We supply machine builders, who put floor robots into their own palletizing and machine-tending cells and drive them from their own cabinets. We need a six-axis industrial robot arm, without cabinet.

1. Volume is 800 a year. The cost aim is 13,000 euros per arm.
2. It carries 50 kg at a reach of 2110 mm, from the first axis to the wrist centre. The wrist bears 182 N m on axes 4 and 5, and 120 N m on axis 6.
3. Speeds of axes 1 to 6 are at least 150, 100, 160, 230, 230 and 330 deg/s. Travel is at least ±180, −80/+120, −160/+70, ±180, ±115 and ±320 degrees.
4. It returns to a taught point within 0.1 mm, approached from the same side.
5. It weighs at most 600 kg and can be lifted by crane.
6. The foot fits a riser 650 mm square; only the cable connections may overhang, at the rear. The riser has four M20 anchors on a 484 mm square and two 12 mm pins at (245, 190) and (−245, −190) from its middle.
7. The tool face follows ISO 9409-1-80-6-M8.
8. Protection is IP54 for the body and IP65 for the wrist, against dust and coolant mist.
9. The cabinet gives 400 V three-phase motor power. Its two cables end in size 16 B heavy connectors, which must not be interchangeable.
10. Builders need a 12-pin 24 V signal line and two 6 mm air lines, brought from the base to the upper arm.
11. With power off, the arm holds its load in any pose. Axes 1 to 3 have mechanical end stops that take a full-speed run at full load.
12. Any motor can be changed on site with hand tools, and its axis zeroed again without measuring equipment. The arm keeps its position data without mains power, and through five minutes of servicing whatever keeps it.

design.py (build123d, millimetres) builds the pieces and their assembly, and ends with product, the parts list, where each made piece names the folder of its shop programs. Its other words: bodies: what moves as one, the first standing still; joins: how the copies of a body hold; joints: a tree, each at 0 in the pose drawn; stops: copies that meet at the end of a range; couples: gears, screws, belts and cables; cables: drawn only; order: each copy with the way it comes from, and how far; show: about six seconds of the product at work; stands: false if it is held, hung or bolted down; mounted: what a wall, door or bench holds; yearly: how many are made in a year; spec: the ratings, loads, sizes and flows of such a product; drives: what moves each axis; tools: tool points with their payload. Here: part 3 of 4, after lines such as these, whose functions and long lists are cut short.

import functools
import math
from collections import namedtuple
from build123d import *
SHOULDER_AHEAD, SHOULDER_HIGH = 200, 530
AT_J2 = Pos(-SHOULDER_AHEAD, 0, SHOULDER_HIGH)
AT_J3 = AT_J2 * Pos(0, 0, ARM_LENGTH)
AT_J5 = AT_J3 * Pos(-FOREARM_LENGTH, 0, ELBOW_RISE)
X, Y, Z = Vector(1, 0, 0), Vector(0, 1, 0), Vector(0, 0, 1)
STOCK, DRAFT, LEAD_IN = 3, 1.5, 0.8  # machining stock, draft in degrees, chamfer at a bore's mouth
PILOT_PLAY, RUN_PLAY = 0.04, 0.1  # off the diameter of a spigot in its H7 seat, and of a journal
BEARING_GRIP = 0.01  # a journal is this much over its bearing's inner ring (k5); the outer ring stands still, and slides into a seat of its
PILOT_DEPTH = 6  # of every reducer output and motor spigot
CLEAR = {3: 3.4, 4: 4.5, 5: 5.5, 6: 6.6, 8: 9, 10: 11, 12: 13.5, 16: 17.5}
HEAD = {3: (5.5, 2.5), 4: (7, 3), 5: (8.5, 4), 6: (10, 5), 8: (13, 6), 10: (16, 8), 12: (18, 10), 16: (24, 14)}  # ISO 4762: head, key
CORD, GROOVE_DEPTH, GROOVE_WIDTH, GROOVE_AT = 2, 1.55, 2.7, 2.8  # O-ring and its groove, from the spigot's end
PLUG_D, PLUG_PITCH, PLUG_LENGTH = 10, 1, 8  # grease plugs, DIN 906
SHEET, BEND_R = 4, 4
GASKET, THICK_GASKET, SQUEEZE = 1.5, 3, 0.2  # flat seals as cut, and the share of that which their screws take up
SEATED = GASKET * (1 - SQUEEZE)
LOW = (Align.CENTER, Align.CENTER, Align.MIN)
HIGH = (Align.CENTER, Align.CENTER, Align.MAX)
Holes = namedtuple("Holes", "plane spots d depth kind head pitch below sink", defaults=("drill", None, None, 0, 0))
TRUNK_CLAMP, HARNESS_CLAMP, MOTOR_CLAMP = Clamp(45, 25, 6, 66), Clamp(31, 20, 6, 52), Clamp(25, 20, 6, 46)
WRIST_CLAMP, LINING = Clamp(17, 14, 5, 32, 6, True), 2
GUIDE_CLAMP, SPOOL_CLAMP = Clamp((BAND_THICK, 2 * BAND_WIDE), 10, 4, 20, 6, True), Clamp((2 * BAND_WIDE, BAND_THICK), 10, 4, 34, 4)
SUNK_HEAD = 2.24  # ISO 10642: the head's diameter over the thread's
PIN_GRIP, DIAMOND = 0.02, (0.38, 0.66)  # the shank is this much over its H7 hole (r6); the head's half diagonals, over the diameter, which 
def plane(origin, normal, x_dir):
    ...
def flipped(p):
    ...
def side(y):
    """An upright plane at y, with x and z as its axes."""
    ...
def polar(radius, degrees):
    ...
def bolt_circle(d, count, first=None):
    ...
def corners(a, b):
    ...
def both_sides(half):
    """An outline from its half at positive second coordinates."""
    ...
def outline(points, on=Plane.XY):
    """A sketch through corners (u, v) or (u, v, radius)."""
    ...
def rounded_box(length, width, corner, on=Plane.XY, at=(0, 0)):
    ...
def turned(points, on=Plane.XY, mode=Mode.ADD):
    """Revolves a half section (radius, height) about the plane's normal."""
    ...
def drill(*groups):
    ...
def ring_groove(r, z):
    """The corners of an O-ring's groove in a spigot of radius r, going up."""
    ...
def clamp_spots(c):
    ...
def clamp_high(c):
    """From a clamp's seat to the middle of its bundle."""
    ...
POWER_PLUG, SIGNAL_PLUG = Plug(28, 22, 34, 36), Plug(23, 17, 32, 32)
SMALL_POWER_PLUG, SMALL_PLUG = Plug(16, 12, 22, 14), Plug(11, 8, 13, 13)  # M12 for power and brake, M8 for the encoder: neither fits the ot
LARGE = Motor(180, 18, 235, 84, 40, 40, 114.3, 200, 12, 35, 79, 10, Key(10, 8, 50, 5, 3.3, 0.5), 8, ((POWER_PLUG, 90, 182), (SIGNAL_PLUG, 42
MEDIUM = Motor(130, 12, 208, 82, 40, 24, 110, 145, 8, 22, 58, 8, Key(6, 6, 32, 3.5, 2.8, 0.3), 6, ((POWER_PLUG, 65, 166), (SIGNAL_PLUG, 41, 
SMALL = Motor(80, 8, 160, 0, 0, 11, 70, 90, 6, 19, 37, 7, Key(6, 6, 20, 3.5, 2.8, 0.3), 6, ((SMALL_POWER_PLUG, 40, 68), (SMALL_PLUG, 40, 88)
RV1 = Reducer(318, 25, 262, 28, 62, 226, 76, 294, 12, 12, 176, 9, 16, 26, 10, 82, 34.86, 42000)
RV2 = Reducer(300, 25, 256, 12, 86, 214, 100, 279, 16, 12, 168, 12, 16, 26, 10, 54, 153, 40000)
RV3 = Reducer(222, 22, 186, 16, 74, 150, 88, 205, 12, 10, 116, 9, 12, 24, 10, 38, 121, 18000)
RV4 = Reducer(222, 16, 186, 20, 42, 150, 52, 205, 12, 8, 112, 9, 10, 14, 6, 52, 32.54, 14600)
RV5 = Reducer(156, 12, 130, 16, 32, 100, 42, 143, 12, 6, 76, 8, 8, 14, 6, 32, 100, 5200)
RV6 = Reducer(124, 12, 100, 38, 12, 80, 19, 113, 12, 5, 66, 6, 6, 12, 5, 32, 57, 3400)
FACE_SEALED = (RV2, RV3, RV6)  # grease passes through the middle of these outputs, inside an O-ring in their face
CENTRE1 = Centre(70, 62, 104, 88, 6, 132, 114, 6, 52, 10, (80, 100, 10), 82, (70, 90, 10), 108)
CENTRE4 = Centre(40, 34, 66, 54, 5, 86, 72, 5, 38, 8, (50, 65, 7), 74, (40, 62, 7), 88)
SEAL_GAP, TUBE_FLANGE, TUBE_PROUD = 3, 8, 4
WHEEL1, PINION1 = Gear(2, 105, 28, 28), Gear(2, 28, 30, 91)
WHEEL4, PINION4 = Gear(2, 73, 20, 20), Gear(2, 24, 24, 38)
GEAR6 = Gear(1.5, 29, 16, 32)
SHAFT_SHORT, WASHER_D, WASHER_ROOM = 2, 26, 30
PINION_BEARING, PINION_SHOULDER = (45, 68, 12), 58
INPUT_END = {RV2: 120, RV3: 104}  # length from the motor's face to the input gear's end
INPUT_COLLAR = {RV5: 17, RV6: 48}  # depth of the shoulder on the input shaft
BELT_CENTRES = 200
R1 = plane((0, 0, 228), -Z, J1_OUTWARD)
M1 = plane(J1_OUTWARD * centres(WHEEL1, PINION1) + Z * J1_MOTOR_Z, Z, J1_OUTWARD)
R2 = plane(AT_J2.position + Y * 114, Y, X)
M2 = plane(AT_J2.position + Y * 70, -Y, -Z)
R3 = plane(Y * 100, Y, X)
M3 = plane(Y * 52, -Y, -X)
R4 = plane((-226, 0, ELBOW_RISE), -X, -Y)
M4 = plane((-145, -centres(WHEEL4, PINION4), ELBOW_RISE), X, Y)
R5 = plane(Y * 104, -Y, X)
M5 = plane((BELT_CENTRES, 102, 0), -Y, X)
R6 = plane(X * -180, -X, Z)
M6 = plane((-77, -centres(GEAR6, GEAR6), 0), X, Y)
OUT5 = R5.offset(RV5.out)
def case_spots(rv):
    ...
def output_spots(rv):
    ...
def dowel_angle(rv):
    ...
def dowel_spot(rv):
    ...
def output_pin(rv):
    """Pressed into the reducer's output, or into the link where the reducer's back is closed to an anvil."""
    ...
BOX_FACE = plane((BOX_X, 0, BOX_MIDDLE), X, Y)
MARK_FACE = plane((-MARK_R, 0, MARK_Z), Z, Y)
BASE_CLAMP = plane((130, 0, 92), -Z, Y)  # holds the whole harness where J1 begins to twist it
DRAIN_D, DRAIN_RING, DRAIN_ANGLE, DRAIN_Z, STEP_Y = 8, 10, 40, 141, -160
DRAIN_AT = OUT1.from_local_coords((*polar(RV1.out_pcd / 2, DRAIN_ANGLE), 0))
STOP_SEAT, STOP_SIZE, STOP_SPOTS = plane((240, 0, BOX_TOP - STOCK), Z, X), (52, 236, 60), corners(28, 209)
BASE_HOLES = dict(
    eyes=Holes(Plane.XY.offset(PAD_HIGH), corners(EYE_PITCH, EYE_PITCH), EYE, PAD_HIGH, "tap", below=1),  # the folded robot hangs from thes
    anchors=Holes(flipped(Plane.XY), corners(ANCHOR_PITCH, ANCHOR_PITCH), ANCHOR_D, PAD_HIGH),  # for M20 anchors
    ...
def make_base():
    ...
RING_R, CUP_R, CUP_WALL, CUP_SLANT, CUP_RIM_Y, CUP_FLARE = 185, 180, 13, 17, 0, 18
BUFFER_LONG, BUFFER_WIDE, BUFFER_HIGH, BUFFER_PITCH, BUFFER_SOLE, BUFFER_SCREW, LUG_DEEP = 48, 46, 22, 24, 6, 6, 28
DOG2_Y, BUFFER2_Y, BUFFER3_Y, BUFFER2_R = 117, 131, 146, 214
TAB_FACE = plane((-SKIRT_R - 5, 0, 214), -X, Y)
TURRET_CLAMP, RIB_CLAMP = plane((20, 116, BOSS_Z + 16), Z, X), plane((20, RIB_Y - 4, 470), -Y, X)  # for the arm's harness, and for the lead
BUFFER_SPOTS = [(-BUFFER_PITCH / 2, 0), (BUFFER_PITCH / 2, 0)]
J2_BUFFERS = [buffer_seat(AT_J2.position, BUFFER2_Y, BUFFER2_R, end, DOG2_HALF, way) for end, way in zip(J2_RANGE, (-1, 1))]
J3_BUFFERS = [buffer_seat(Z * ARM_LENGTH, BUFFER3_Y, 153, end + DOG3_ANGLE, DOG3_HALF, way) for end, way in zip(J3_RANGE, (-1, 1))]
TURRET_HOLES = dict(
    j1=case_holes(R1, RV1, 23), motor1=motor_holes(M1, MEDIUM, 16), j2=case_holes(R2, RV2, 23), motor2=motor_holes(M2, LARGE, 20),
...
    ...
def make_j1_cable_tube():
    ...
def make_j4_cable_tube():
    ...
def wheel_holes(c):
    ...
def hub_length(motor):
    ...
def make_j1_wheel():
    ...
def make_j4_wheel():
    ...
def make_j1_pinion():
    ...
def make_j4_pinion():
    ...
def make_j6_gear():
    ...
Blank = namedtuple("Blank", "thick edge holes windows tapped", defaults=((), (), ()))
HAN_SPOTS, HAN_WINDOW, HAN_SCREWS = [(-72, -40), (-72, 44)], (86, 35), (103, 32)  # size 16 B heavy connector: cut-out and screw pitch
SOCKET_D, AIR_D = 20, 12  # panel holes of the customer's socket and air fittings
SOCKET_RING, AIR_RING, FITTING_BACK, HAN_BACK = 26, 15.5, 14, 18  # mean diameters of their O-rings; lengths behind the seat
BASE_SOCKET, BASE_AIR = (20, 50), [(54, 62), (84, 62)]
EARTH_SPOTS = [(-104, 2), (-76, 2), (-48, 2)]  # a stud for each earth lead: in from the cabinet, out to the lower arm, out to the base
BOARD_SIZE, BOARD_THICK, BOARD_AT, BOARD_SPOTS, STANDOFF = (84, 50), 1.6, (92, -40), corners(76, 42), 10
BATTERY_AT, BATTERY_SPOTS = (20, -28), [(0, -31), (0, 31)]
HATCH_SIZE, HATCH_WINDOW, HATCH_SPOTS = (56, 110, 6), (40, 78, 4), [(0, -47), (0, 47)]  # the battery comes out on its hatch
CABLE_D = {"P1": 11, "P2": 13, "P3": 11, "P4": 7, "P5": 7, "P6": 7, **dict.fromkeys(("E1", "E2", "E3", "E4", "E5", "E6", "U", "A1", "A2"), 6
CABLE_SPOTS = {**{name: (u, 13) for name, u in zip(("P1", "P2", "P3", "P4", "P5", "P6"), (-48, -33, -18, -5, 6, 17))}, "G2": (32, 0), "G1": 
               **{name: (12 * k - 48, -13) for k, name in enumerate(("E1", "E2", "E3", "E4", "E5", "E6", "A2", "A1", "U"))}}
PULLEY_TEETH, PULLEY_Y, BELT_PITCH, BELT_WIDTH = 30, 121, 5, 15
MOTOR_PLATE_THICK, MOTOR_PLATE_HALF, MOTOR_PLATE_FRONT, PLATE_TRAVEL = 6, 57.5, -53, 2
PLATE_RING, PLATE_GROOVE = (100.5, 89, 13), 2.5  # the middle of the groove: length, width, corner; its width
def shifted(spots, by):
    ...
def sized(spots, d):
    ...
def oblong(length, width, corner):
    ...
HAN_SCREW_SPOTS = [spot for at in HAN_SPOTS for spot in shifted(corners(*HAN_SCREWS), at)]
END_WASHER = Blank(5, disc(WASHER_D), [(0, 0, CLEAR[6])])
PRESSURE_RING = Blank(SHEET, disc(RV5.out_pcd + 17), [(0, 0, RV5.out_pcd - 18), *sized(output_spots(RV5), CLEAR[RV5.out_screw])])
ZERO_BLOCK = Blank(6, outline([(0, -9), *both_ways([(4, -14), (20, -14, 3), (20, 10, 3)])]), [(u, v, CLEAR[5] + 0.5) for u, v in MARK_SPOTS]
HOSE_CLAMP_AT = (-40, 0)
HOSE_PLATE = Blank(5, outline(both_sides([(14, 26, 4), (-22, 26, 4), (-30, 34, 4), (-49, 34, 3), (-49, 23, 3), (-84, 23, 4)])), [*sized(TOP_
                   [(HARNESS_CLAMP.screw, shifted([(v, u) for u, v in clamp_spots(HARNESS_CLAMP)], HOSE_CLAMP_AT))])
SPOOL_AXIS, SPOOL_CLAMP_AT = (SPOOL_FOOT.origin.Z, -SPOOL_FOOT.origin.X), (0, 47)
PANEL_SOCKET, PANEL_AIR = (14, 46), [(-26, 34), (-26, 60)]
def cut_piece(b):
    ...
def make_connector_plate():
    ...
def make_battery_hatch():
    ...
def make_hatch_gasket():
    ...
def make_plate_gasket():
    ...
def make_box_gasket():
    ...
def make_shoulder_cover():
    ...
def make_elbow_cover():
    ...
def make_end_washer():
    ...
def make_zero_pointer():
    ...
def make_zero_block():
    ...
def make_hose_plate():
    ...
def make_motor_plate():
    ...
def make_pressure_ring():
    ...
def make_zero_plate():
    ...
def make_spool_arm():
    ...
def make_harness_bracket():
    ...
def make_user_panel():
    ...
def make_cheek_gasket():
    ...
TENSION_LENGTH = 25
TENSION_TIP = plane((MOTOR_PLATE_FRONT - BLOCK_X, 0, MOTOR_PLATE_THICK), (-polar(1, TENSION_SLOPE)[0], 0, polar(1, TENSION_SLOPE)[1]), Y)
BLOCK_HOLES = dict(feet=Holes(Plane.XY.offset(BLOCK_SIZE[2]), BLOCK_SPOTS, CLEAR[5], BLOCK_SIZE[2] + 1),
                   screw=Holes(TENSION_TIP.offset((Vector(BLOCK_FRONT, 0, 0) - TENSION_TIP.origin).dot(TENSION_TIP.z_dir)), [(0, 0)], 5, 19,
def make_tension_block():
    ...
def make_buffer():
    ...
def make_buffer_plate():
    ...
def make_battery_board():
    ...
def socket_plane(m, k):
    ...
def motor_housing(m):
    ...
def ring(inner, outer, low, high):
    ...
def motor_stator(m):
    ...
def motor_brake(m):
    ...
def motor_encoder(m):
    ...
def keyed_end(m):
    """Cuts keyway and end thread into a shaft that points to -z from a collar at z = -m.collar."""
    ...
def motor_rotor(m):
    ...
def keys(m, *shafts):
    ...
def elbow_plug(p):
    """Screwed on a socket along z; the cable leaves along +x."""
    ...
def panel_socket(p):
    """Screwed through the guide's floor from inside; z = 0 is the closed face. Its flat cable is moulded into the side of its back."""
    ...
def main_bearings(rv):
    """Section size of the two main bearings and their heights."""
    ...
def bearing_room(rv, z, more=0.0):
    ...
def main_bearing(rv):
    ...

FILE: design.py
def reducer_case(rv):
    body, rim, bore = (rv.body - PILOT_PLAY) / 2, (rv.od - PILOT_PLAY) / 2, rv.carrier / 2 + 0.5
    nose = [(rim, rv.flange), (body, rv.flange), (body, rv.front)] if rv.front > rv.flange else [(rim, rv.front)]
    journal = SMALL.shaft / 2 + 4
    rear = [(bore, 10 - rv.back), (journal, 10 - rv.back), (journal, 7 - rv.back), (journal + 8, 7 - rv.back), (journal + 8, 3 - rv.back), (journal, 3 - rv.back), (journal, -rv.back)] if rv in INPUT_COLLAR else [(bore, -rv.back)]
    with BuildPart() as case:
        turned([(body - 0.5, -rv.back), (body, 0.5 - rv.back), *ring_groove(body, GROOVE_AT + 2 - rv.back), (body, 0), (rim, 0), *nose, (bore, rv.front), *rear])
        for z in main_bearings(rv)[1]:
            turned(bearing_room(rv, z), mode=Mode.SUBTRACT)
        with Locations(*case_spots(rv)):
            Cylinder(CLEAR[rv.screw] / 2, rv.flange, align=LOW, mode=Mode.SUBTRACT)
        if rv is RV6:  # the ring's dowel passes its flange, and the gear room's grease its back
            with Locations(*RING_DOWEL_SPOT):
                Cylinder(RING_DOWEL / 2, rv.flange, align=LOW, mode=Mode.SUBTRACT)
            with Locations(*[(*spot, -rv.back) for spot in bolt_circle(50, 6)]):
                Cylinder(2.5, 10, align=LOW, mode=Mode.SUBTRACT)
    return case.part


def carrier_holes(rv):
    return Holes(Plane.XY.offset(rv.out), output_spots(rv), rv.out_screw, 2.4 * rv.out_screw, "tap", below=1)


def face_ring(rv):
    """Mean diameter of the O-ring that seals an open carrier against its link, inside the circle of screws."""
    return rv.hole + 16


def face_groove(mean, z):
    """The corners of an O-ring's groove in a face at z, going inward."""
    out, inner = (mean + GROOVE_WIDTH) / 2, (mean - GROOVE_WIDTH) / 2
    return [(out, z), (out, z - GROOVE_DEPTH), (inner, z - GROOVE_DEPTH), (inner, z)]


def reducer_carrier(rv, c=None):
    r, rear = (rv.carrier - PILOT_PLAY) / 2, (11 if rv in INPUT_COLLAR else 1) - rv.back
    if c:  # hollow: the centre gear's lower bearing, then the tube's seat
        bore = [(c.tube / 2 + LEAD_IN, rv.out), (c.tube / 2, rv.out - 2), (c.tube / 2, 21), (rv.hole / 2, 21), (rv.hole / 2, 16), (rv.hole / 2 + 4, 16), (rv.hole / 2 + 4, 8), (rv.hole / 2, 8), (rv.hole / 2, rear)]
    elif rv in FACE_SEALED:
        way = [(DRAIN_D / 2, rv.out), (DRAIN_D / 2, rear + 15), (rv.hole / 2, rear + 15)] if rv in INPUT_COLLAR else [(rv.hole / 2, rv.out)]
        bore = [*face_groove(face_ring(rv), rv.out), *way, (rv.hole / 2, rear)]
    else:
        bore = [(0, rv.out), (0, rear + 15), (rv.hole / 2, rear + 15), (rv.hole / 2, rear)]
    groove = ring_groove(r, rv.out - GROOVE_AT) if c else []
    with BuildPart() as carrier:
        turned([(r, rear), *groove, (r, rv.out - 0.5), (r - 0.5, rv.out), *bore])
        for z in main_bearings(rv)[1]:
            turned(bearing_room(rv, z, RUN_PLAY / 2), mode=Mode.SUBTRACT)
        drill(carrier_holes(rv))
        if rv is RV1:  # the grease's way down
            with Locations((*polar(rv.out_pcd / 2, DRAIN_ANGLE), rear)):
                Cylinder(DRAIN_D / 2, rv.out - rear, align=LOW, mode=Mode.SUBTRACT)
        if rv is RV4:  # the grease's way out, with the seat of its O-ring
            drill(Holes(Plane.XY.offset(rv.out), [(DRAIN4_AT.X, DRAIN4_AT.Y)], DRAIN4_D, rv.out - rear + 1, head=(DRAIN_RING + 2 * CORD, GROOVE_DEPTH)))
        with Locations(Plane.XY.offset(rv.out)):
            with Locations(*dowel_spot(rv)):
                Cylinder(rv.dowel / 2, rv.dowel, align=HIGH, mode=Mode.SUBTRACT)
    return carrier.part


def centre_holes(c):
    return Holes(flipped(Plane.XY).offset(c.wheel_at), bolt_circle(c.pcd, 6), c.screw, 12, "tap", below=1)


def centre_gear(rv, c):
    bore, r, seat, wide = c.tube / 2 + 2, rv.hole / 2 - RUN_PLAY / 2, (c.bearing[0] + BEARING_GRIP) / 2, c.bearing[2]
    hub = c.bearing[0] / 2 + 3 - PILOT_PLAY / 2
    return turned_piece([(bore, 20), (r, 20), (r, 15.9), (r + 3.9, 15.9), (r + 3.9, 8.1), (r, 8.1), (r, 10 - c.wheel_at), (c.flange / 2, 10 - c.wheel_at), (c.flange / 2, -c.wheel_at), (hub, -c.wheel_at),
                         (hub, -c.wheel_at - c.web), (seat + 2, -c.wheel_at - c.web - 1), (seat + 2, wide - c.bearing_at), (seat, wide - c.bearing_at), (seat, 0.5 - c.bearing_at), (seat - 0.5, -c.bearing_at), (bore, -c.bearing_at)],
                        centre_holes(c))


def input_gear(rv, m):
    """In the motor's coordinates: a keyed sleeve on the shaft, drawn home by a long screw."""
    r, end = rv.hole / 2 - 1, -INPUT_END[rv]
    with BuildPart() as gear:
        turned([(m.shaft / 2, -m.collar - LEAD_IN), (m.shaft / 2 + LEAD_IN, -m.collar), (r, -m.collar), (r, end + 2), (r - 2, end), (CLEAR[m.end_screw] / 2, end), (CLEAR[m.end_screw] / 2, -m.shaft_length - SHAFT_SHORT), (m.shaft / 2, -m.shaft_length - SHAFT_SHORT)])
        with Locations((0, 0, -m.collar)):
            Box(m.shaft / 2 + m.key.in_hub, m.key.width, hub_length(m), align=(Align.MIN, Align.CENTER, Align.MAX), mode=Mode.SUBTRACT)
    return gear.part


def input_shaft(rv):
    """In a small motor's coordinates, since its shaft end is the same."""
    m, rear = SMALL, INPUT_COLLAR[rv] - rv.back - SMALL.collar
    r, shaft = m.shaft / 2 + 4 - RUN_PLAY / 2, (m.shaft - 0.02) / 2
    with BuildPart() as piece:
        turned([(0, -m.shaft_length), (shaft - 0.5, -m.shaft_length), (shaft, 0.5 - m.shaft_length), (shaft, -m.collar), (r, -m.collar), (r, rear + 3.1), (r + 7.9, rear + 3.1), (r + 7.9, rear + 6.9),
                (r, rear + 6.9), (r, rear + 12), (rv.hole / 2 - 1, rear + 12), (rv.hole / 2 - 1, rear + 25), (0, rear + 25)])
        keyed_end(m)
    return piece.part


# ---------------------------------------------------------------- standard parts
@functools.cache
def cap_screw(d, length):
    head, key = HEAD[d]
    with BuildPart() as screw:
        turned([(0, -length), (d / 2 - 0.5, -length), (d / 2, 0.5 - length), (d / 2, 0), (head / 2, 0), (head / 2, 0.9 * d), (head / 2 - 0.1 * d, d), (0, d)])
        with BuildSketch(Plane.XY.offset(d)):
            RegularPolygon(key / 2, 6, major_radius=False)
        extrude(amount=-0.55 * d, mode=Mode.SUBTRACT)
    return screw.part


@functools.cache
def sunk_screw(d, length):
    head = SUNK_HEAD * d / 2
    with BuildPart() as screw:
        turned([(0, -length), (d / 2 - 0.5, -length), (d / 2, 0.5 - length), (d / 2, d / 2 - head), (head, 0), (0, 0)])
        with BuildSketch():
            RegularPolygon(d / 3, 6, major_radius=False)
        extrude(amount=-0.4 * d, mode=Mode.SUBTRACT)
    return screw.part


@functools.cache
def diamond_pin(pin):
    """The round shank, below z = 0, is pressed in. The head bears only on two lands, toward y: it clocks a joint, and leaves the centring to the spigot."""
    shank, head, lead = (pin.d + PIN_GRIP) / 2, (pin.d - PILOT_PLAY) / 2, 0.1 * pin.d
    narrow, tall = (share * pin.d for share in DIAMOND)
    with BuildPart() as piece:
        turned([(0, 0), (head, 0), (head, pin.head - lead), (head - lead, pin.head), (0, pin.head)])
        extrude(outline(both_sides([(narrow, 0), (0, tall), (-narrow, 0)])), pin.head, mode=Mode.INTERSECT)
        turned([(0, -pin.shank), (shank - lead, -pin.shank), (shank, lead - pin.shank), (shank, 0), (0, 0)])
    return piece.part


@functools.cache
def o_ring(bore):
    with BuildPart() as seal:
        Torus(bore / 2 + CORD / 2, CORD / 2)
    return seal.part


def plate_o_ring():
    """A round O-ring, as it lies in the motor plate's groove."""
    with BuildPart() as seal:
        with BuildSketch(Plane.YZ):
            with Locations((PLATE_RING[1] / 2, 0)):
                Circle(CORD / 2)
        sweep(path=rounded_box(*PLATE_RING).wire())
    return seal.part


def o_ring_bore(spigot):
    return round(spigot - PILOT_PLAY - 2 * GROOVE_DEPTH, 1)


def output_ring_bore(rv):
    return face_ring(rv) - CORD if rv in FACE_SEALED else o_ring_bore(rv.carrier)


def shaft_seal(d, od, wide):
    """DIN 3760 A, as sold: its lip is under the shaft's size and its rubber jacket over the bore's. The air side is z = 0."""
    r, out = d / 2 - 0.4, od / 2 + 0.15
    return turned_piece([(out - 0.7, 0), (out, 0.1 * wide), (out, wide), (out - 2.5, wide), (out - 2.8, 0.28 * wide), (r + 0.3 * wide, 0.28 * wide), (r + 0.36 * wide, 0.95 * wide), (r + 0.23 * wide, 0.95 * wide),
                         (r, 0.72 * wide), (r + 0.2 * wide, 0.28 * wide), (r + 0.22 * wide, 0)])


def bearing_ring(bore, od, wide, outer):
    """The balls are drawn with the outer ring."""
    middle, ball = (bore + od) / 4, 0.27 * wide
    with BuildPart() as piece:
        turned([(middle + 0.5 * ball, 0), (od / 2, 0), (od / 2, wide), (middle + 0.5 * ball, wide)] if outer else [(bore / 2, 0), (middle - 0.5 * ball, 0), (middle - 0.5 * ball, wide), (bore / 2, wide)])
        with Locations((0, 0, wide / 2)):
            Torus(middle, ball if outer else ball + RUN_PLAY / 2, mode=Mode.ADD if outer else Mode.SUBTRACT)
    return piece.part


def grease_plug():
    with BuildPart() as plug:
        Cylinder(PLUG_D / 2, PLUG_LENGTH, align=HIGH)
        with BuildSketch():
            RegularPolygon(2.5, 6, major_radius=False)
        extrude(amount=-4, mode=Mode.SUBTRACT)
    return plug.part


# HTD 5M pulleys, each with its hub on z = 0, against its shaft's collar, and their belt. The motor's has no outer flange, so that the endless belt slides on
PULLEY_OD, PULLEY_HUB, PULLEY_FLANGE, PULLEY_FACE, GROOVE = 46.6, 8, 1.5, 17, 2.16
MOTOR_PULLEY_HUB = PULLEY_Y + PULLEY_HUB - M5.origin.Y - SMALL.collar
BELT_Y = PULLEY_Y + PULLEY_HUB + PULLEY_FLANGE + PULLEY_FACE / 2


def set_screw_plane(hub, out):
    return plane((0, SMALL.shaft / 2 + out, hub - PULLEY_HUB / 2), Y, X)


def pulley(hub, flanged):
    low, high = hub + PULLEY_FLANGE, hub + PULLEY_FLANGE + PULLEY_FACE
    end, r = high + PULLEY_FLANGE * flanged, PULLEY_OD / 2
    with BuildPart() as piece:
        turned([(SMALL.shaft / 2, 0), (19, 0), (19, hub), (25.5, hub), (25.5, low), (r, low), (r, high), *([(25.5, high), (25.5, end)] if flanged else []), (SMALL.shaft / 2, end)])
        with BuildSketch(Plane.XY.offset(low)):
            with PolarLocations(r, PULLEY_TEETH):
                RectangleRounded(2 * GROOVE, 3.2, 1.4)
        extrude(amount=PULLEY_FACE, mode=Mode.SUBTRACT)
        Box(SMALL.shaft / 2 + SMALL.key.in_hub, SMALL.key.width, end, align=(Align.MIN, Align.CENTER, Align.MIN), mode=Mode.SUBTRACT)
        with Locations(set_screw_plane(hub, -SMALL.shaft / 2)):
            Cylinder(2.5, 20, align=LOW, mode=Mode.SUBTRACT)
    return piece.part


def set_screw(d, length):
    with BuildPart() as screw:
        Cylinder(d / 2, length, align=HIGH)
        with BuildSketch():
            RegularPolygon(d / 4, 6, major_radius=False)
        extrude(amount=-3, mode=Mode.SUBTRACT)
    return screw.part

def timing_belt():
    with BuildPart() as belt:
        with BuildSketch():
            with Locations((BELT_CENTRES / 2, 0)):
                SlotCenterToCenter(BELT_CENTRES, PULLEY_OD + 3.5)
                SlotCenterToCenter(BELT_CENTRES, PULLEY_OD, mode=Mode.SUBTRACT)
            with Locations(*[(BELT_PITCH * k, way * PULLEY_OD / 2) for k in range(3, BELT_CENTRES // BELT_PITCH - 2) for way in (1, -1)]):
                Circle(1.5)
        extrude(amount=BELT_WIDTH / 2, both=True)
    return belt.part


def heavy_connector(coding):
    """Size 16 B bulkhead housing with its insert and two levers, on the plate's face z = 0. Its coding pins stand on one side or the other, so that only its own hood fits."""
    with BuildPart() as piece:
        extrude(rounded_box(HAN_SCREWS[0] + 11, HAN_SCREWS[1] + 11, 4), 4)
        extrude(rounded_box(93, 43, 4), 29)
        extrude(rounded_box(85, 35, 2, Plane.XY.offset(29)), -12, mode=Mode.SUBTRACT)
        extrude(rounded_box(78, 28, 2, Plane.XY.offset(-HAN_BACK)), HAN_BACK + 26)
        with Locations(*[(u, 10 * coding, 26) for u in (-35, 35)]):
            Cylinder(2, 8, align=LOW)
        for way in (1, -1):
            extrude(outline([(way * 40, 14), (way * 54, 30, 3), (way * 60, 42, 2), (way * 54, 44, 2), (way * 36, 22)], side(-9)), 18, dir=Y)
        with Locations(*corners(*HAN_SCREWS)):
            Cylinder(CLEAR[4] / 2, 4, align=LOW, mode=Mode.SUBTRACT)
    return piece.part


def connector_seal():
    return cut_piece(Blank(GASKET, oblong(HAN_SCREWS[0] + 11, HAN_SCREWS[1] + 11, 4), sized(corners(*HAN_SCREWS), CLEAR[4]), [(0, 0, *HAN_WINDOW, 3)]))


def fitting_rings(places, mean):
    return copies([at * Pos(0, 0, GROOVE_DEPTH - CORD / 2) for at in places], o_ring(mean - CORD))


def bulkhead(d, collar, out, ring, passage=0):
    """A round fitting that snaps into a hole d of the sheet below z = 0, with an O-ring under its collar."""
    groove = [(ring / 2 + way * GROOVE_WIDTH / 2, z) for way, z in ((-1, 0), (-1, GROOVE_DEPTH), (1, GROOVE_DEPTH), (1, 0))]
    return turned_piece([(passage / 2, -FITTING_BACK), (d / 2 - 1, -FITTING_BACK), (d / 2 + 0.4, -SHEET - 2), (d / 2 + 0.4, -SHEET), (d / 2 - 0.1, -SHEET), (d / 2 - 0.1, 0), *groove, (collar / 2, 0), (collar / 2, 5), (collar / 2 - 2, 6),
                         (collar / 2 - 2, out), (0.3 * d, out), (0.3 * d, out - 6), (passage / 2, out - 6)])


BUSH_WALL, BUSH_GRIP = 2.5, 0.08


def saddle_clamp(c):
    """Band and lining as one, on the seat z = 0; the bundle runs along y."""
    high, r = clamp_high(c), c.bore / 2 + LINING + 1
    with BuildPart() as clamp:
        with BuildSketch(Plane.XZ):
            with Locations((0, high)):
                Circle(r)
            Rectangle(2 * r, high, align=(Align.CENTER, Align.MIN))
            Rectangle(c.pitch + 2 * c.screw + 2, c.foot, align=(Align.CENTER, Align.MIN))
            Rectangle(2 * r, 2, align=(Align.CENTER, Align.MAX), mode=Mode.SUBTRACT)
            with Locations((0, high)):
                Circle(c.bore / 2, mode=Mode.SUBTRACT)
            Rectangle(1, high, align=(Align.CENTER, Align.MIN), mode=Mode.SUBTRACT)  # where the lining opens
        extrude(amount=c.wide / 2, both=True)
        with Locations(*clamp_spots(c)):
            Cylinder((c.screw if c.tapped else CLEAR[c.screw]) / 2, c.foot, align=LOW, mode=Mode.SUBTRACT)
    return clamp.part


def band_clamp(c):
    """A lined saddle over the two flat cables, on the seat z = 0; they run along y."""
    across_slot, high = c.bore
    with BuildPart() as clamp:
        Box(across_slot + 2 * LINING + 2, c.wide, high + LINING + 1, align=LOW)
        Box(c.pitch + 2 * c.screw + 2, c.wide, c.foot, align=LOW)
        Box(across_slot, c.wide, high, align=LOW, mode=Mode.SUBTRACT)
        with Locations(*clamp_spots(c)):
            Cylinder((c.screw if c.tapped else CLEAR[c.screw]) / 2, c.foot, align=LOW, mode=Mode.SUBTRACT)
    return clamp.part


def tube_bush(c):
    """Pushed into a cable tube's mouth, down to its collar on z = 0, so that the cables turn on a rounded plastic edge."""
    r, bore = (c.tube_bore + BUSH_GRIP) / 2, c.tube_bore / 2 - BUSH_WALL
    return turned_piece([(bore, -12, 1), (r - 0.8, -12), (r, -10), (r, 0), (r + 2.5, 0), (r + 2.5, 4, 1), (bore, 4, 3.5)])


def cable_entry():
    """A frame in two halves with a slit grommet for each cable, threaded inserts and its own seal. It lies on the box's back, z = 0."""
    with BuildPart() as frame:
        extrude(rounded_box(*ENTRY_SIZE[:2], 6), ENTRY_SIZE[2])
        extrude(rounded_box(*ENTRY_WINDOW, 2, Plane.XY.offset(ENTRY_SIZE[2])), -2, mode=Mode.SUBTRACT)
        for u, v, d in [*sized(ENTRY_SPOTS, 5), *[(u, -v, CABLE_D[name]) for name, (u, v) in CABLE_SPOTS.items()]]:
            with Locations((u, v)):
                Cylinder(d / 2, ENTRY_SIZE[2], align=LOW, mode=Mode.SUBTRACT)
    return frame.part


LUG_THICK, LUG_REACH, LUG_HIGH = 1, 9.5, 11


def earth_lug():
    with BuildPart() as lug:
        with BuildSketch():
            with Locations((LUG_REACH / 2, 0)):
                SlotCenterToCenter(LUG_REACH, 10)
            Circle(2.65, mode=Mode.SUBTRACT)
        extrude(amount=LUG_THICK)
        with Locations((LUG_REACH, 0)):
            Cylinder(3, LUG_HIGH, align=LOW)
    return lug.part


def earth_nut():
    with BuildPart() as nut:
        with BuildSketch():
            RegularPolygon(4, 6, major_radius=False)
            Circle(2.5, mode=Mode.SUBTRACT)
        extrude(amount=4.7)
    return nut.part


def standoff():
    with BuildPart() as piece:
        with BuildSketch():
            RegularPolygon(2.75, 6, major_radius=False)
            Circle(1.5, mode=Mode.SUBTRACT)
        extrude(amount=STANDOFF)
    return piece.part


def warning_plate():
    return cut_piece(Blank(1, oblong(40, 40, 3)))


def battery_pack():
    with BuildPart() as pack:
        extrude(rounded_box(16, 72, 4), 4)
        extrude(rounded_box(34, 52, 3), 18)
        with Locations(*BATTERY_SPOTS):
            Cylinder(CLEAR[4] / 2, 4, align=LOW, mode=Mode.SUBTRACT)
    return pack.part


# ---------------------------------------------------------------- places, in the robot's frame
HOME = Pos()
IN1, IN2, IN3, IN4, IN5, IN6 = (on * r.location for on, r in zip((HOME, HOME, AT_J3, AT_J3, AT_J5, AT_J5), (R1, R2, R3, R4, R5, R6)))
MO1, MO2, MO3, MO4, MO5, MO6 = (on * m.location for on, m in zip((HOME, HOME, AT_J3, AT_J3, AT_J5, AT_J5), (M1, M2, M3, M4, M5, M6)))
REDUCERS, REDUCERS_AT = (RV1, RV2, RV3, RV4, RV5, RV6), (IN1, IN2, IN3, IN4, IN5, IN6)
MOTORS, MOTORS_AT = (MEDIUM, LARGE, MEDIUM, SMALL, SMALL, SMALL), (MO1, MO2, MO3, MO4, MO5, MO6 * Rot(0, 0, -90))  # J6's sockets face downward, into the open
OVER = Rot(180, 0, 0)
ROTORS_AT = [at * Rot(0, 0, turn) for at, turn in zip(MOTORS_AT, (180 / PINION1.teeth, 0, 0, 180 / PINION4.teeth, 0, 90 + 180 / GEAR6.teeth))]  # a gap faces each wheel's tooth
INPUT5, INPUT6 = IN5 * Pos(0, 0, SMALL.collar - INPUT_COLLAR[RV5]), IN6 * Pos(0, 0, SMALL.collar - INPUT_COLLAR[RV6]) * Rot(0, 0, -90)
AT_PLATE = AT_BOX * PLATE_PLANE.offset(SEATED).location
AT_ADAPTER, AT_FLANGE = IN4 * Pos(0, 0, RV4.out), IN6 * Pos(0, 0, RV6.out)
AT_RING = IN6 * Pos(0, 0, RV6.flange)
AT_COVER = AT_J5 * CHEEK_FACE.offset(SEATED).location
# The warnings to prop the arm, for J2 to J6: on the motors' ends, but J5's on the cover, since its brake lets go with the belt
WARNINGS_AT = [AT_COVER * Pos(BELT_CENTRES / 2, 0, COVER_DEEP) if k == 4 else MOTORS_AT[k] * Pos(0, 0, MOTORS[k].length + MOTORS[k].cap_length) for k in range(1, 6)]
AT_MOTOR_PLATE = AT_J5 * PLATE_FACE.location
AT_BLOCK = AT_MOTOR_PLATE * Pos(BLOCK_X, 0, 0)
AT_GUIDE, AT_SPOOL = AT_J5 * GUIDE_AT.location, AT_J5 * SPOOL_AT.location
AT_SPOOL_ARM, AT_SPOOL_CLAMP = AT_J5 * SPOOL_FOOT.location, AT_SPOOL * Pos(*SPOOL_CLAMP_AT, -SHEET) * OVER
GUIDE_SOCKETS_AT = [AT_GUIDE * on.location for on in GUIDE_SOCKETS]
AT_STOP = STOP_SEAT.location
AT_ROD = AT_STOP * Pos(0, 0, ROD_HIGH)
STOP_RINGS_AT = [AT_ROD * plane(Y * way * STOP_GAP, -Y * way, X).location for way in (1, -1)]
STOP_SET_SCREW = (8, 12)
AT_STOP_SET_SCREW = AT_ROD * Pos(0, STOP_POST_Y, (ROD_D - RUN_PLAY) / 2 + STOP_SET_SCREW[1])
MARKS_AT = [plane((-SHOULDER_AHEAD, 98, SHOULDER_HIGH + CUP_R + 14), Z, Y).location, AT_J2 * plane(DOG2_TIP.origin + Z * (BUFFER2_R - 7), -Y, -Z).location, AT_J5 * CHEEK_MARK.location, AT_J5 * DISC_MARK.location]
AT_BOARD = AT_PLATE * Pos(*BOARD_AT, -STANDOFF) * OVER
AT_HATCH = AT_PLATE * Pos(*BATTERY_AT, SHEET + SEATED)
AT_BATTERY = AT_HATCH * OVER
AT_POINTER = TAB_FACE.location * Rot(0, 0, 180)
TUBES_AT = [at * Pos(0, 0, rv.out + rv.web) * OVER for at, rv in ((IN1, RV1), (IN4, RV4))]
WHEELS_AT = [at * Pos(0, 0, -c.wheel_at) * OVER for at, c in ((IN1, CENTRE1), (IN4, CENTRE4))]
PULLEYS_AT = [shaft * Pos(0, 0, -SMALL.collar) * OVER for shaft in (INPUT5, ROTORS_AT[4])]
PULLEY_HUBS = (PULLEY_HUB, MOTOR_PULLEY_HUB)
AT_BRACKET = AT_J3 * ELBOW_BRACKET.location * Pos(0, BRACKET_FOOT, 0)
AT_HOSE_PLATE = AT_J3 * TOP_PAD.location
AT_ENTRY = AT_BOX * ENTRY_FACE.location
HARNESS_CLAMPS_AT = [TURRET_CLAMP.location, *[AT_J2 * face.location for face in ARM_CLAMPS], AT_HOSE_PLATE * Pos(*HOSE_CLAMP_AT, HOSE_PLATE.thick) * Rot(0, 0, 90), AT_J3 * BRIDGE_CLAMP.location]
WRIST_CLAMPS_AT = [AT_BRACKET * plane((0, -SHEET, ELBOW_BRACKET.origin.Y), -Y, Z).location, AT_J5 * FOREARM_CLAMP.location]
AT_GUIDE_CLAMP = AT_GUIDE * GUIDE_CLAMP_AT.location
BUSHES_AT = [[at * Pos(0, 0, -TUBE_FLANGE) * OVER, at * Pos(0, 0, tube_length(c, rv))] for at, c, rv in zip(TUBES_AT, (CENTRE1, CENTRE4), (RV1, RV4))]
AT_ROOT_SEAT = AT_J5 * flipped(ROOT_FACE).offset(ROOT_SEAT).location
AT_PANEL = AT_J3 * PANEL_FACE.location * Pos(0, 20, 0)
PANEL_FRONT = AT_PANEL * Plane.XZ.offset(SHEET).location
SOCKETS_AT = [AT_PLATE * Pos(*BASE_SOCKET, SHEET), PANEL_FRONT * Pos(*PANEL_SOCKET)]
AIR_AT = [*[AT_PLATE * Pos(*spot, SHEET) for spot in BASE_AIR], *[PANEL_FRONT * Pos(*spot) for spot in PANEL_AIR]]
BUFFERS_AT = [*[seat.location for seat in J2_BUFFERS], *[AT_J2 * seat.location for seat in J3_BUFFERS]]
PLUG_TURNS = ((-90, -90), (-90, -90), (-90, -90), (90, 90), (90, 90), (-90, -90))
PLUGS_AT = [[at * socket_plane(m, k).location * Rot(0, 0, turn) for k, turn in enumerate(turns)] for at, m, turns in zip(MOTORS_AT, MOTORS, PLUG_TURNS)]


def on_collar(shaft, m):
    return shaft * Pos(0, 0, -m.collar) * OVER


KEYED = [(ROTORS_AT[0], MEDIUM), (ROTORS_AT[3], SMALL), (ROTORS_AT[5], SMALL), (INPUT6, SMALL)]  # shafts that carry a made gear
AT_PINION_BEARING = on_collar(*KEYED[0]) * Pos(0, 0, PINION_SHOULDER - PINION_BEARING[2])
WASHERS_AT = [on_collar(shaft, m) * Pos(0, 0, hub_length(m)) for shaft, m in KEYED]


def over(at, holes, lift=0.0):
    """The places of screws whose heads lie `lift` above these holes' mouths, or on the floors of their counterbores."""
    return [at * holes.plane.location * Pos(*spot, lift - (holes.head[1] if holes.head else 0)) for spot in holes.spots]


def spread(at, spots, lift=0.0):
    return [at * Pos(u, v, lift) for u, v, *_ in spots]


LUGS_AT = [*[at * OVER for at in spread(AT_PLATE, EARTH_SPOTS)], *over(HOME, BASE_HOLES["earth"]), over(AT_J2, ARM_HOLES["earth"])[0] * Rot(0, 0, -90)]

# Class 12.9, each set with medium thread locker, which also seals a thread or a head where the hole goes through a wall.
# Into aluminium they are tightened to less than their class allows, in N m: J3 case 55, J4 case and forearm 25, J5 output 32 (24 kN, on the pressure ring), J5 case 11,
# J6 case 6 (7 kN: 210 MPa under the head, and a third of what the thread bears); the others M4 2.5, M5 5, M6 9, M8 22.
# name: thread, length, places, body
SCREWS = {
    "J1 case screw": (12, 45, spread(IN1, case_spots(RV1), RV1.flange), "turret"),
    "J2 case screw": (12, 45, spread(IN2, case_spots(RV2), RV2.flange), "turret"),
    "J3 case screw": (10, 40, spread(IN3, case_spots(RV3), RV3.flange), "elbow"),
    "J4 case screw": (8, 30, spread(IN4, case_spots(RV4), RV4.flange), "elbow"),
    "J5 case screw": (6, 25, spread(IN5, case_spots(RV5), RV5.flange), "forearm"),
    "J6 case screw": (5, 40, over(AT_RING, RING_HOLES), "wrist"),
    "J1 output screw": (16, 50, over(HOME, BASE_HOLES["carrier"]), "base"),
    "J2 output screw": (16, 50, over(AT_J2, ARM_HOLES["j2"]), "lower arm"),
    "J3 output screw": (12, 45, over(AT_J2, ARM_HOLES["j3"]), "lower arm"),
    "J4 output screw": (10, 30, over(AT_ADAPTER, ADAPTER_HOLES["carrier"]), "forearm"),
    "J5 output screw": (8, 35, over(AT_J5, WRIST_HOLES["j5"], PRESSURE_RING.thick), "wrist"),
    "J6 output screw": (6, 20, over(AT_FLANGE, FLANGE_HOLES["carrier"]), "flange"),
    "J1 motor screw": (8, 25, spread(MO1, bolt_circle(MEDIUM.pcd, 4), MEDIUM.flange), "turret"),
    "J2 motor screw": (12, 35, spread(MO2, bolt_circle(LARGE.pcd, 4), LARGE.flange), "turret"),
    "J3 motor screw": (8, 25, spread(MO3, bolt_circle(MEDIUM.pcd, 4), MEDIUM.flange), "elbow"),
    "J4 motor screw": (6, 20, spread(MO4, bolt_circle(SMALL.pcd, 4), SMALL.flange), "elbow"),
    "J5 motor screw": (6, 14, spread(MO5, bolt_circle(SMALL.pcd, 4), SMALL.flange), "forearm"),
    "J6 motor screw": (6, 20, spread(MO6, bolt_circle(SMALL.pcd, 4), SMALL.flange), "wrist"),
    "J1 pinion screw": (6, 16, spread(WASHERS_AT[0], [(0, 0)], END_WASHER.thick), "J1 rotor"),
    "J4 pinion screw": (6, 16, spread(WASHERS_AT[1], [(0, 0)], END_WASHER.thick), "J4 rotor"),
    "J6 pinion screw": (6, 16, spread(WASHERS_AT[2], [(0, 0)], END_WASHER.thick), "J6 rotor"),
    "J6 input screw": (6, 16, spread(WASHERS_AT[3], [(0, 0)], END_WASHER.thick), "J6 input"),
    "J2 input screw": (8, 60, [ROTORS_AT[1] * Pos(0, 0, -INPUT_END[RV2]) * OVER], "J2 rotor"),
    "J3 input screw": (6, 60, [ROTORS_AT[2] * Pos(0, 0, -INPUT_END[RV3]) * OVER], "J3 rotor"),
    "J1 wheel screw": (6, 20, over(WHEELS_AT[0], wheel_holes(CENTRE1)), "J1 centre gear"),
    "J4 wheel screw": (5, 16, over(WHEELS_AT[1], wheel_holes(CENTRE4)), "J4 centre gear"),
    "J1 tube screw": (6, 20, over(TUBES_AT[0], tube_holes(CENTRE1)), "base"),
    "J4 tube screw": (5, 16, over(TUBES_AT[1], tube_holes(CENTRE4)), "forearm"),
    "Forearm screw": (8, 35, spread(AT_ROOT_SEAT, FOREARM_HOLES["root"].spots, ROOT_WASHER[2]), "forearm"),
    "Motor plate screw": (6, 16, over(AT_J5, FOREARM_HOLES["plate"], MOTOR_PLATE_THICK), "forearm"),
    "Tension block screw": (5, 30, over(AT_BLOCK, BLOCK_HOLES["feet"]), "forearm"),
    "Tension screw": (5, TENSION_LENGTH, [AT_BLOCK * TENSION_TIP.offset(TENSION_LENGTH).location], "forearm"),
    "Cheek cover screw": (4, 35, over(AT_COVER, COVER_HOLES), "forearm"),
    "Guide screw": (5, 40, over(AT_GUIDE, GUIDE_HOLES), "forearm"),
    "Arm cover screw": (5, 12, [*over(AT_J2, ARM_HOLES["cover0"], SHEET), *over(AT_J2, ARM_HOLES["cover1"], SHEET)], "lower arm"),
    "J2 buffer screw": (BUFFER_SCREW, 20, [p for at in BUFFERS_AT[:2] for p in spread(at, BUFFER_SPOTS, BUFFER_SOLE)], "turret"),
    "J3 buffer screw": (BUFFER_SCREW, 20, [p for at in BUFFERS_AT[2:] for p in spread(at, BUFFER_SPOTS, BUFFER_SOLE)], "lower arm"),
    "Stop screw": (12, 30, over(AT_STOP, STOP_HOLES["feet"]), "base"),
    "Spool screw": (4, 8, over(AT_SPOOL, SPOOL_HOLES), "wrist"),
    "Spool arm screw": (5, 14, over(AT_J5, WRIST_HOLES["spool"], SHEET), "wrist"),
    "Spool clamp screw": (4, 8, spread(AT_SPOOL_CLAMP, clamp_spots(SPOOL_CLAMP), SPOOL_CLAMP.foot), "wrist"),
    "Trunk clamp screw": (6, 12, over(HOME, BASE_HOLES["clamp"], TRUNK_CLAMP.foot), "base"),
    "Turret clamp screw": (6, 12, [*over(HOME, TURRET_HOLES["clamp"], HARNESS_CLAMP.foot), *over(HOME, TURRET_HOLES["rib_clamp"], MOTOR_CLAMP.foot)], "turret"),
    "Arm clamp screw": (6, 12, [p for at in HARNESS_CLAMPS_AT[1:3] for p in spread(at, clamp_spots(HARNESS_CLAMP), HARNESS_CLAMP.foot)], "lower arm"),
    "Hose clamp screw": (6, 8, spread(HARNESS_CLAMPS_AT[3], clamp_spots(HARNESS_CLAMP), HARNESS_CLAMP.foot), "elbow"),
    "Bridge clamp screw": (6, 12, over(AT_J3, ELBOW_HOLES["clamp"], HARNESS_CLAMP.foot), "elbow"),
    "Wrist clamp screw": (5, 10, spread(WRIST_CLAMPS_AT[0] * OVER, clamp_spots(WRIST_CLAMP), SHEET), "elbow"),
    "Forearm clamp screw": (5, 30, over(AT_J5, FOREARM_HOLES["clamp"]), "forearm"),
    "Guide clamp screw": (4, 10, over(AT_GUIDE, GUIDE_CLAMP_HOLES), "forearm"),
    "Entry screw": (5, 20, over(AT_BOX, BOX_HOLES["entry"]), "base"),
    "Elbow bracket screw": (6, 14, [*over(AT_J3, ELBOW_HOLES["bracket"], SHEET), *over(AT_J3, ELBOW_HOLES["panel"], SHEET)], "elbow"),
    "Hose plate screw": (6, 14, over(AT_J3, ELBOW_HOLES["top"], HOSE_PLATE.thick), "elbow"),
    "Pointer screw": (5, 10, over(HOME, TURRET_HOLES["tab"], SHEET), "turret"),
    "Zero block screw": (5, 14, over(HOME, BASE_HOLES["mark"], ZERO_BLOCK.thick), "base"),
    "Box screw": (6, 20, over(AT_BOX, BOX_HOLES["flange"]), "base"),
    "Plate screw": (5, 14, spread(AT_PLATE, LID_SPOTS, SHEET), "base"),
    "Connector screw": (4, 10, spread(AT_PLATE, HAN_SCREW_SPOTS, SHEET + SEATED + 4), "base"),
    "Battery screw": (4, 8, spread(AT_BATTERY, BATTERY_SPOTS, 4), "base"),
    "Hatch screw": (4, 10, spread(AT_HATCH, HATCH_SPOTS, SHEET), "base"),
    "Earth stud": (5, 12, spread(AT_PLATE, EARTH_SPOTS, SHEET), "base"),
    "Base earth screw": (5, 8, spread(LUGS_AT[3], [(0, 0)], LUG_THICK), "base"),
    "Arm earth screw": (5, 8, spread(LUGS_AT[4], [(0, 0)], LUG_THICK), "lower arm"),
    "Standoff screw": (3, 8, spread(AT_PLATE, shifted(BOARD_SPOTS, BOARD_AT), SHEET), "base"),
    "Board screw": (3, 6, spread(AT_BOARD, BOARD_SPOTS, BOARD_THICK), "base"),
}
SUNK = ("J2 buffer screw", "J3 buffer screw")  # countersunk, flush with the buffer's plate
# Every cycloidal reducer has a port on each side, so that new grease drives the old through it; the J5 reducer is sealed for life
PORTS = [(HOME, TURRET_HOLES["grease1"]), (HOME, TURRET_HOLES["grease2"]), (AT_J2, ARM_HOLES["grease2"]), (AT_J2, ARM_HOLES["grease3"]),
         (AT_J3, ELBOW_HOLES["grease4"]), (AT_ADAPTER, ADAPTER_HOLES["grease"]), (AT_J5, WRIST_HOLES["grease"]), (AT_J3, ELBOW_HOLES["drain3"]), (AT_FLANGE, FLANGE_HOLES["grease"]),
         (HOME, BASE_HOLES["grease"])]


def screws(name):
    d, length, places, _ = SCREWS[name]
    return copies(places, (sunk_screw if name in SUNK else cap_screw)(d, length))


def copies(places, piece):
    return [place * piece for place in places]


def bearings_of(k):
    return copies([REDUCERS_AT[k] * Pos(0, 0, z) for z in main_bearings(REDUCERS[k])[1]], main_bearing(REDUCERS[k]))


def dowel_of(k):
    rv = REDUCERS[k]
    at = REDUCERS_AT[k] * Rot(0, 0, dowel_angle(rv)) * Pos(rv.out_pcd / 2, 0, rv.out)
    return (at * OVER if rv in INPUT_COLLAR else at) * diamond_pin(output_pin(rv))


def case_ring(k):
    return REDUCERS_AT[k] * Pos(0, 0, GROOVE_AT + 2 - REDUCERS[k].back) * o_ring(o_ring_bore(REDUCERS[k].body))


def output_ring(k):
    rv = REDUCERS[k]
    return REDUCERS_AT[k] * Pos(0, 0, rv.out - (GROOVE_DEPTH - CORD / 2 if rv in FACE_SEALED else GROOVE_AT)) * o_ring(output_ring_bore(rv))


def motor_rings(*axes):
    return [MOTORS_AT[k] * Pos(0, 0, GROOVE_AT - PILOT_DEPTH) * o_ring(o_ring_bore(MOTORS[k].spigot)) for k in axes]


if __name__ == "__main__":
    assembly = Compound(children=[
        make_base(),  # Base-1
        make_turret(),  # Turret-1
        AT_J2 * make_lower_arm(),  # Lower arm-1
        AT_J3 * make_elbow_housing(),  # Elbow housing-1
        AT_J5 * make_forearm(),  # Forearm-1
        AT_J5 * make_wrist_body(),  # Wrist body-1
        AT_BOX * make_connector_box(),  # Connector box-1
        BOX_FACE.location * make_box_gasket(),  # Box gasket-1
        AT_BOX * PLATE_PLANE.location * make_plate_gasket(),  # Plate gasket-1
        AT_PLATE * make_connector_plate(),  # Connector plate-1
        AT_BOARD * make_battery_board(),  # Battery board-1
        AT_BATTERY * battery_pack(),  # Battery pack-1
        AT_HATCH * make_battery_hatch(),  # Battery hatch-1
        AT_HATCH * Pos(0, 0, -SEATED) * make_hatch_gasket(),  # Hatch gasket-1
        *copies(LUGS_AT, earth_lug()),  # Earth lug
        *copies([at * Pos(0, 0, LUG_THICK) for at in LUGS_AT[:3]], earth_nut()),  # Earth nut
        AT_ENTRY * cable_entry(),  # Cable entry-1
        AT_STOP * make_stop_bracket(),  # Stop bracket-1
        AT_ROD * plane(Y * ROD_LONG / 2, -Y, X).location * make_stop_rod(),  # Stop rod-1
        AT_ROD * make_stop_slider(),  # Stop slider-1
        *copies(STOP_RINGS_AT, make_stop_ring()),  # Stop ring
        AT_STOP_SET_SCREW * set_screw(*STOP_SET_SCREW),  # Stop set screw-1
        *copies(MARKS_AT, make_zero_plate()),  # Zero plate
        *copies(WARNINGS_AT, warning_plate()),  # Warning plate
        AT_POINTER * make_zero_pointer(),  # Zero pointer-1

        MARK_FACE.location * make_zero_block(),  # Zero block-1
        AT_J2 * COVER_FACES[0].location * make_shoulder_cover(),  # Shoulder cover-1
        AT_J2 * COVER_FACES[1].location * make_elbow_cover(),  # Elbow cover-1
        AT_HOSE_PLATE * make_hose_plate(),  # Hose plate-1
        AT_PANEL * make_user_panel(),  # User panel-1
        AT_ADAPTER * make_j4_output_flange(),  # J4 output flange-1
        AT_COVER * make_cheek_cover(),  # Cheek cover-1
        AT_J5 * CHEEK_FACE.location * make_cheek_gasket(),  # Cheek gasket-1
        AT_GUIDE * make_cable_guide(),  # Cable guide-1
        AT_SPOOL * make_cable_spool(),  # Cable spool-1
        AT_SPOOL_ARM * make_spool_arm(),  # Spool arm-1
        GUIDE_SOCKETS_AT[0] * panel_socket(SMALL_POWER_PLUG),  # Guide power socket-1
        GUIDE_SOCKETS_AT[1] * panel_socket(SMALL_PLUG),  # Guide encoder socket-1
        AT_J5 * OUT5.offset(RV5.web).location * make_pressure_ring(),  # Pressure ring-1
        AT_MOTOR_PLATE * make_motor_plate(),  # Motor plate-1
        AT_MOTOR_PLATE * Pos(0, 0, GROOVE_DEPTH - CORD / 2) * plate_o_ring(),  # Motor plate O-ring-1
        AT_BLOCK * make_tension_block(),  # Tension block-1
        AT_RING * make_wrist_ring(),  # Wrist ring-1
        IN6 * Pos(*RING_DOWEL_SPOT[0]) * diamond_pin(RING_DOWEL_PIN),  # Ring dowel-1
        AT_FLANGE * make_tool_flange(),  # Tool flange-1
        TUBES_AT[0] * make_j1_cable_tube(),  # J1 cable tube-1
        TUBES_AT[1] * make_j4_cable_tube(),  # J4 cable tube-1
        WHEELS_AT[0] * make_j1_wheel(),  # J1 wheel-1
        WHEELS_AT[1] * make_j4_wheel(),  # J4 wheel-1
        on_collar(*KEYED[0]) * make_j1_pinion(),  # J1 pinion-1
        AT_PINION_BEARING * bearing_ring(*PINION_BEARING, True),  # Pinion bearing outer-1
        AT_PINION_BEARING * bearing_ring(*PINION_BEARING, False),  # Pinion bearing inner-1
        on_collar(*KEYED[1]) * make_j4_pinion(),  # J4 pinion-1
        *copies([on_collar(*shaft) for shaft in KEYED[2:]], make_j6_gear()),  # J6 gear
        *copies(WASHERS_AT, make_end_washer()),  # End washer
        *copies(BUFFERS_AT, make_buffer_plate()),  # Buffer plate
        *copies([at * Pos(0, 0, BUFFER_SOLE) for at in BUFFERS_AT], make_buffer()),  # Buffer
        AT_BRACKET * make_harness_bracket(),  # Harness bracket-1
        BASE_CLAMP.location * saddle_clamp(TRUNK_CLAMP),  # Trunk clamp-1
        RIB_CLAMP.location * saddle_clamp(MOTOR_CLAMP),  # Motor clamp-1
        *copies(HARNESS_CLAMPS_AT, saddle_clamp(HARNESS_CLAMP)),  # Harness clamp
        *copies(WRIST_CLAMPS_AT, saddle_clamp(WRIST_CLAMP)),  # Wrist clamp
        AT_GUIDE_CLAMP * band_clamp(GUIDE_CLAMP),  # Guide clamp-1
        AT_SPOOL_CLAMP * band_clamp(SPOOL_CLAMP),  # Spool clamp-1
        *copies(BUSHES_AT[0], tube_bush(CENTRE1)),  # J1 tube bush
        *copies(BUSHES_AT[1], tube_bush(CENTRE4)),  # J4 tube bush
        Pos(DRAIN_AT + Z * (CORD / 2 - GROOVE_DEPTH)) * o_ring(DRAIN_RING),  # Drain O-ring-1
        AT_ADAPTER * Pos(DRAIN4_AT.X, DRAIN4_AT.Y, CORD / 2 - GROOVE_DEPTH) * o_ring(DRAIN_RING),  # Drain O-ring-2
        over(AT_ADAPTER, ADAPTER_HOLES["root_dowel"])[0] * diamond_pin(ROOT_DOWEL_PIN),  # Forearm dowel-1
        *copies(spread(AT_ROOT_SEAT, FOREARM_HOLES["root"].spots), ring(ROOT_WASHER[0] / 2, ROOT_WASHER[1] / 2, 0, ROOT_WASHER[2])),  # Forearm washer
        *copies([MO2], motor_housing(LARGE)),  # Large motor housing
        *copies([MO2], motor_stator(LARGE)),  # Large motor stator
        *copies([MO2], motor_brake(LARGE)),  # Large motor brake
        *copies([MO2], motor_encoder(LARGE)),  # Large motor encoder
        *copies([ROTORS_AT[1]], motor_rotor(LARGE)),  # Large motor rotor
        *keys(LARGE, ROTORS_AT[1]),  # Large key
        *motor_rings(1),  # Large motor O-ring
        *copies([MO1, MO3], motor_housing(MEDIUM)),  # Medium motor housing
        *copies([MO1, MO3], motor_stator(MEDIUM)),  # Medium motor stator
        *copies([MO1, MO3], motor_brake(MEDIUM)),  # Medium motor brake
        *copies([MO1, MO3], motor_encoder(MEDIUM)),  # Medium motor encoder
        *copies([ROTORS_AT[0], ROTORS_AT[2]], motor_rotor(MEDIUM)),  # Medium motor rotor
        *keys(MEDIUM, ROTORS_AT[0], ROTORS_AT[2]),  # Medium key
        *motor_rings(0, 2),  # Medium motor O-ring
        *copies(MOTORS_AT[3:], motor_housing(SMALL)),  # Small motor housing
        *copies(MOTORS_AT[3:], motor_stator(SMALL)),  # Small motor stator
        *copies(MOTORS_AT[3:], motor_brake(SMALL)),  # Small motor brake
        *copies(MOTORS_AT[3:], motor_encoder(SMALL)),  # Small motor encoder
        *copies(ROTORS_AT[3:], motor_rotor(SMALL)),  # Small motor rotor
        *keys(SMALL, *ROTORS_AT[3:], INPUT5, INPUT6),  # Small key
        *motor_rings(3, 4, 5),  # Small motor O-ring
        *copies([pair[0] for pair in PLUGS_AT[:3]], elbow_plug(POWER_PLUG)),  # Power plug
        *copies([pair[1] for pair in PLUGS_AT[:3]], elbow_plug(SIGNAL_PLUG)),  # Encoder plug
        *copies([pair[0] for pair in (*PLUGS_AT[3:], GUIDE_SOCKETS_AT)], elbow_plug(SMALL_POWER_PLUG)),  # Small power plug
        *copies([pair[1] for pair in (*PLUGS_AT[3:], GUIDE_SOCKETS_AT)], elbow_plug(SMALL_PLUG)),  # Small plug
        IN1 * reducer_case(RV1),  # J1 reducer case-1
        IN1 * reducer_carrier(RV1, CENTRE1),  # J1 reducer output-1
        IN1 * centre_gear(RV1, CENTRE1),  # J1 reducer input-1
        *bearings_of(0),  # J1 main bearing
        dowel_of(0),  # J1 dowel-1
        case_ring(0),  # J1 case O-ring-1
        output_ring(0),  # J1 output O-ring-1
        IN2 * reducer_case(RV2),  # J2 reducer case-1
        IN2 * reducer_carrier(RV2),  # J2 reducer output-1
        ROTORS_AT[1] * input_gear(RV2, LARGE),  # J2 reducer input-1
        *bearings_of(1),  # J2 main bearing
        dowel_of(1),  # J2 dowel-1
        case_ring(1),  # J2 case O-ring-1
        output_ring(1),  # J2 output O-ring-1
        IN3 * reducer_case(RV3),  # J3 reducer case-1
        IN3 * reducer_carrier(RV3),  # J3 reducer output-1
        ROTORS_AT[2] * input_gear(RV3, MEDIUM),  # J3 reducer input-1
        *bearings_of(2),  # J3 main bearing
        dowel_of(2),  # J3 dowel-1
        case_ring(2),  # J3 case O-ring-1
        output_ring(2),  # J3 output O-ring-1
        IN4 * reducer_case(RV4),  # J4 reducer case-1
        IN4 * reducer_carrier(RV4, CENTRE4),  # J4 reducer output-1
        IN4 * centre_gear(RV4, CENTRE4),  # J4 reducer input-1
        *bearings_of(3),  # J4 main bearing
        dowel_of(3),  # J4 dowel-1
        case_ring(3),  # J4 case O-ring-1
        output_ring(3),  # J4 output O-ring-1
        IN5 * reducer_case(RV5),  # J5 reducer case-1
        IN5 * reducer_carrier(RV5),  # J5 reducer output-1
        INPUT5 * input_shaft(RV5),  # J5 reducer input-1
        *bearings_of(4),  # J5 main bearing
        dowel_of(4),  # J5 dowel-1
        case_ring(4),  # J5 case O-ring-1
        IN6 * reducer_case(RV6),  # J6 reducer case-1
        IN6 * reducer_carrier(RV6),  # J6 reducer output-1
        INPUT6 * input_shaft(RV6),  # J6 reducer input-1
        *bearings_of(5),  # J6 main bearing
        dowel_of(5),  # J6 dowel-1
        case_ring(5),  # J6 case O-ring-1
        output_ring(5),  # J6 output O-ring-1
        IN1 * Pos(0, 0, -CENTRE1.bearing_at) * bearing_ring(*CENTRE1.bearing, True),  # J1 centre bearing outer-1
        IN1 * Pos(0, 0, -CENTRE1.bearing_at) * bearing_ring(*CENTRE1.bearing, False),  # J1 centre bearing inner-1
        IN1 * Pos(0, 0, -CENTRE1.bearing_at - SEAL_GAP - CENTRE1.seal[2]) * shaft_seal(*CENTRE1.seal),  # J1 tube seal-1
        TUBES_AT[0] * Pos(0, 0, tube_ring_z(RV1)) * o_ring(o_ring_bore(CENTRE1.tube)),  # J1 tube O-ring-1
        IN4 * Pos(0, 0, -CENTRE4.bearing_at) * bearing_ring(*CENTRE4.bearing, True),  # J4 centre bearing outer-1
        IN4 * Pos(0, 0, -CENTRE4.bearing_at) * bearing_ring(*CENTRE4.bearing, False),  # J4 centre bearing inner-1
        IN4 * Pos(0, 0, -CENTRE4.bearing_at - SEAL_GAP - CENTRE4.seal[2]) * shaft_seal(*CENTRE4.seal),  # J4 tube seal-1
        TUBES_AT[1] * Pos(0, 0, tube_ring_z(RV4)) * o_ring(o_ring_bore(CENTRE4.tube)),  # J4 tube O-ring-1
        PULLEYS_AT[0] * pulley(PULLEY_HUB, True),  # Pulley-1
        PULLEYS_AT[1] * pulley(MOTOR_PULLEY_HUB, False),  # Motor pulley-1
        *copies([at * set_screw_plane(hub, 8).location for at, hub in zip(PULLEYS_AT, PULLEY_HUBS)], set_screw(5, 8)),  # Pulley set screw
        AT_J5 * plane(Y * BELT_Y, Y, X).location * timing_belt(),  # Timing belt-1
        *copies([place for at, holes in PORTS for place in over(at, holes)], grease_plug()),  # Grease plug
        AT_PLATE * Pos(*HAN_SPOTS[0], SHEET + SEATED) * heavy_connector(1),  # Heavy connector-1
        AT_PLATE * Pos(*HAN_SPOTS[1], SHEET + SEATED) * heavy_connector(-1),  # Encoder connector-1
        *copies(spread(AT_PLATE, HAN_SPOTS, SHEET), connector_seal()),  # Connector seal
        *copies(SOCKETS_AT, bulkhead(SOCKET_D, 34, 24, SOCKET_RING)),  # User socket
        *fitting_rings(SOCKETS_AT, SOCKET_RING),  # Socket O-ring
        *copies(AIR_AT, bulkhead(AIR_D, 20, 14, AIR_RING, 4)),  # Air fitting
        *fitting_rings(AIR_AT, AIR_RING),  # Fitting O-ring
        *copies(spread(AT_PLATE, shifted(BOARD_SPOTS, BOARD_AT), -STANDOFF), standoff()),  # Standoff
        *screws("J1 case screw"),  # J1 case screw
        *screws("J2 case screw"),  # J2 case screw
        *screws("J3 case screw"),  # J3 case screw
        *screws("J4 case screw"),  # J4 case screw
        *screws("J5 case screw"),  # J5 case screw
        *screws("J6 case screw"),  # J6 case screw
        *screws("J1 output screw"),  # J1 output screw
        *screws("J2 output screw"),  # J2 output screw
        *screws("J3 output screw"),  # J3 output screw
        *screws("J4 output screw"),  # J4 output screw
        *screws("J5 output screw"),  # J5 output screw
        *screws("J6 output screw"),  # J6 output screw
        *screws("J1 motor screw"),  # J1 motor screw
        *screws("J2 motor screw"),  # J2 motor screw
        *screws("J3 motor screw"),  # J3 motor screw
        *screws("J4 motor screw"),  # J4 motor screw
        *screws("J5 motor screw"),  # J5 motor screw
        *screws("J6 motor screw"),  # J6 motor screw
        *screws("J1 pinion screw"),  # J1 pinion screw
        *screws("J4 pinion screw"),  # J4 pinion screw
        *screws("J6 pinion screw"),  # J6 pinion screw
        *screws("J6 input screw"),  # J6 input screw
        *screws("J2 input screw"),  # J2 input screw
        *screws("J3 input screw"),  # J3 input screw
        *screws("J1 wheel screw"),  # J1 wheel screw
        *screws("J4 wheel screw"),  # J4 wheel screw
        *screws("J1 tube screw"),  # J1 tube screw
        *screws("J4 tube screw"),  # J4 tube screw
        *screws("Forearm screw"),  # Forearm screw
        *screws("Motor plate screw"),  # Motor plate screw
        *screws("Tension block screw"),  # Tension block screw
        *screws("Tension screw"),  # Tension screw
        *screws("Cheek cover screw"),  # Cheek cover screw
        *screws("Guide screw"),  # Guide screw
        *screws("Arm cover screw"),  # Arm cover screw
        *screws("J2 buffer screw"),  # J2 buffer screw
        *screws("J3 buffer screw"),  # J3 buffer screw
        *screws("Stop screw"),  # Stop screw
        *screws("Spool screw"),  # Spool screw
        *screws("Spool arm screw"),  # Spool arm screw
        *screws("Spool clamp screw"),  # Spool clamp screw
        *screws("Trunk clamp screw"),  # Trunk clamp screw
        *screws("Turret clamp screw"),  # Turret clamp screw
        *screws("Arm clamp screw"),  # Arm clamp screw
        *screws("Hose clamp screw"),  # Hose clamp screw
        *screws("Bridge clamp screw"),  # Bridge clamp screw
        *screws("Wrist clamp screw"),  # Wrist clamp screw
        *screws("Forearm clamp screw"),  # Forearm clamp screw
        *screws("Guide clamp screw"),  # Guide clamp screw
        *screws("Entry screw"),  # Entry screw
        *screws("Elbow bracket screw"),  # Elbow bracket screw
        *screws("Hose plate screw"),  # Hose plate screw
        *screws("Pointer screw"),  # Pointer screw
        *screws("Zero block screw"),  # Zero block screw
        *screws("Box screw"),  # Box screw
        *screws("Plate screw"),  # Plate screw
        *screws("Connector screw"),  # Connector screw
        *screws("Battery screw"),  # Battery screw
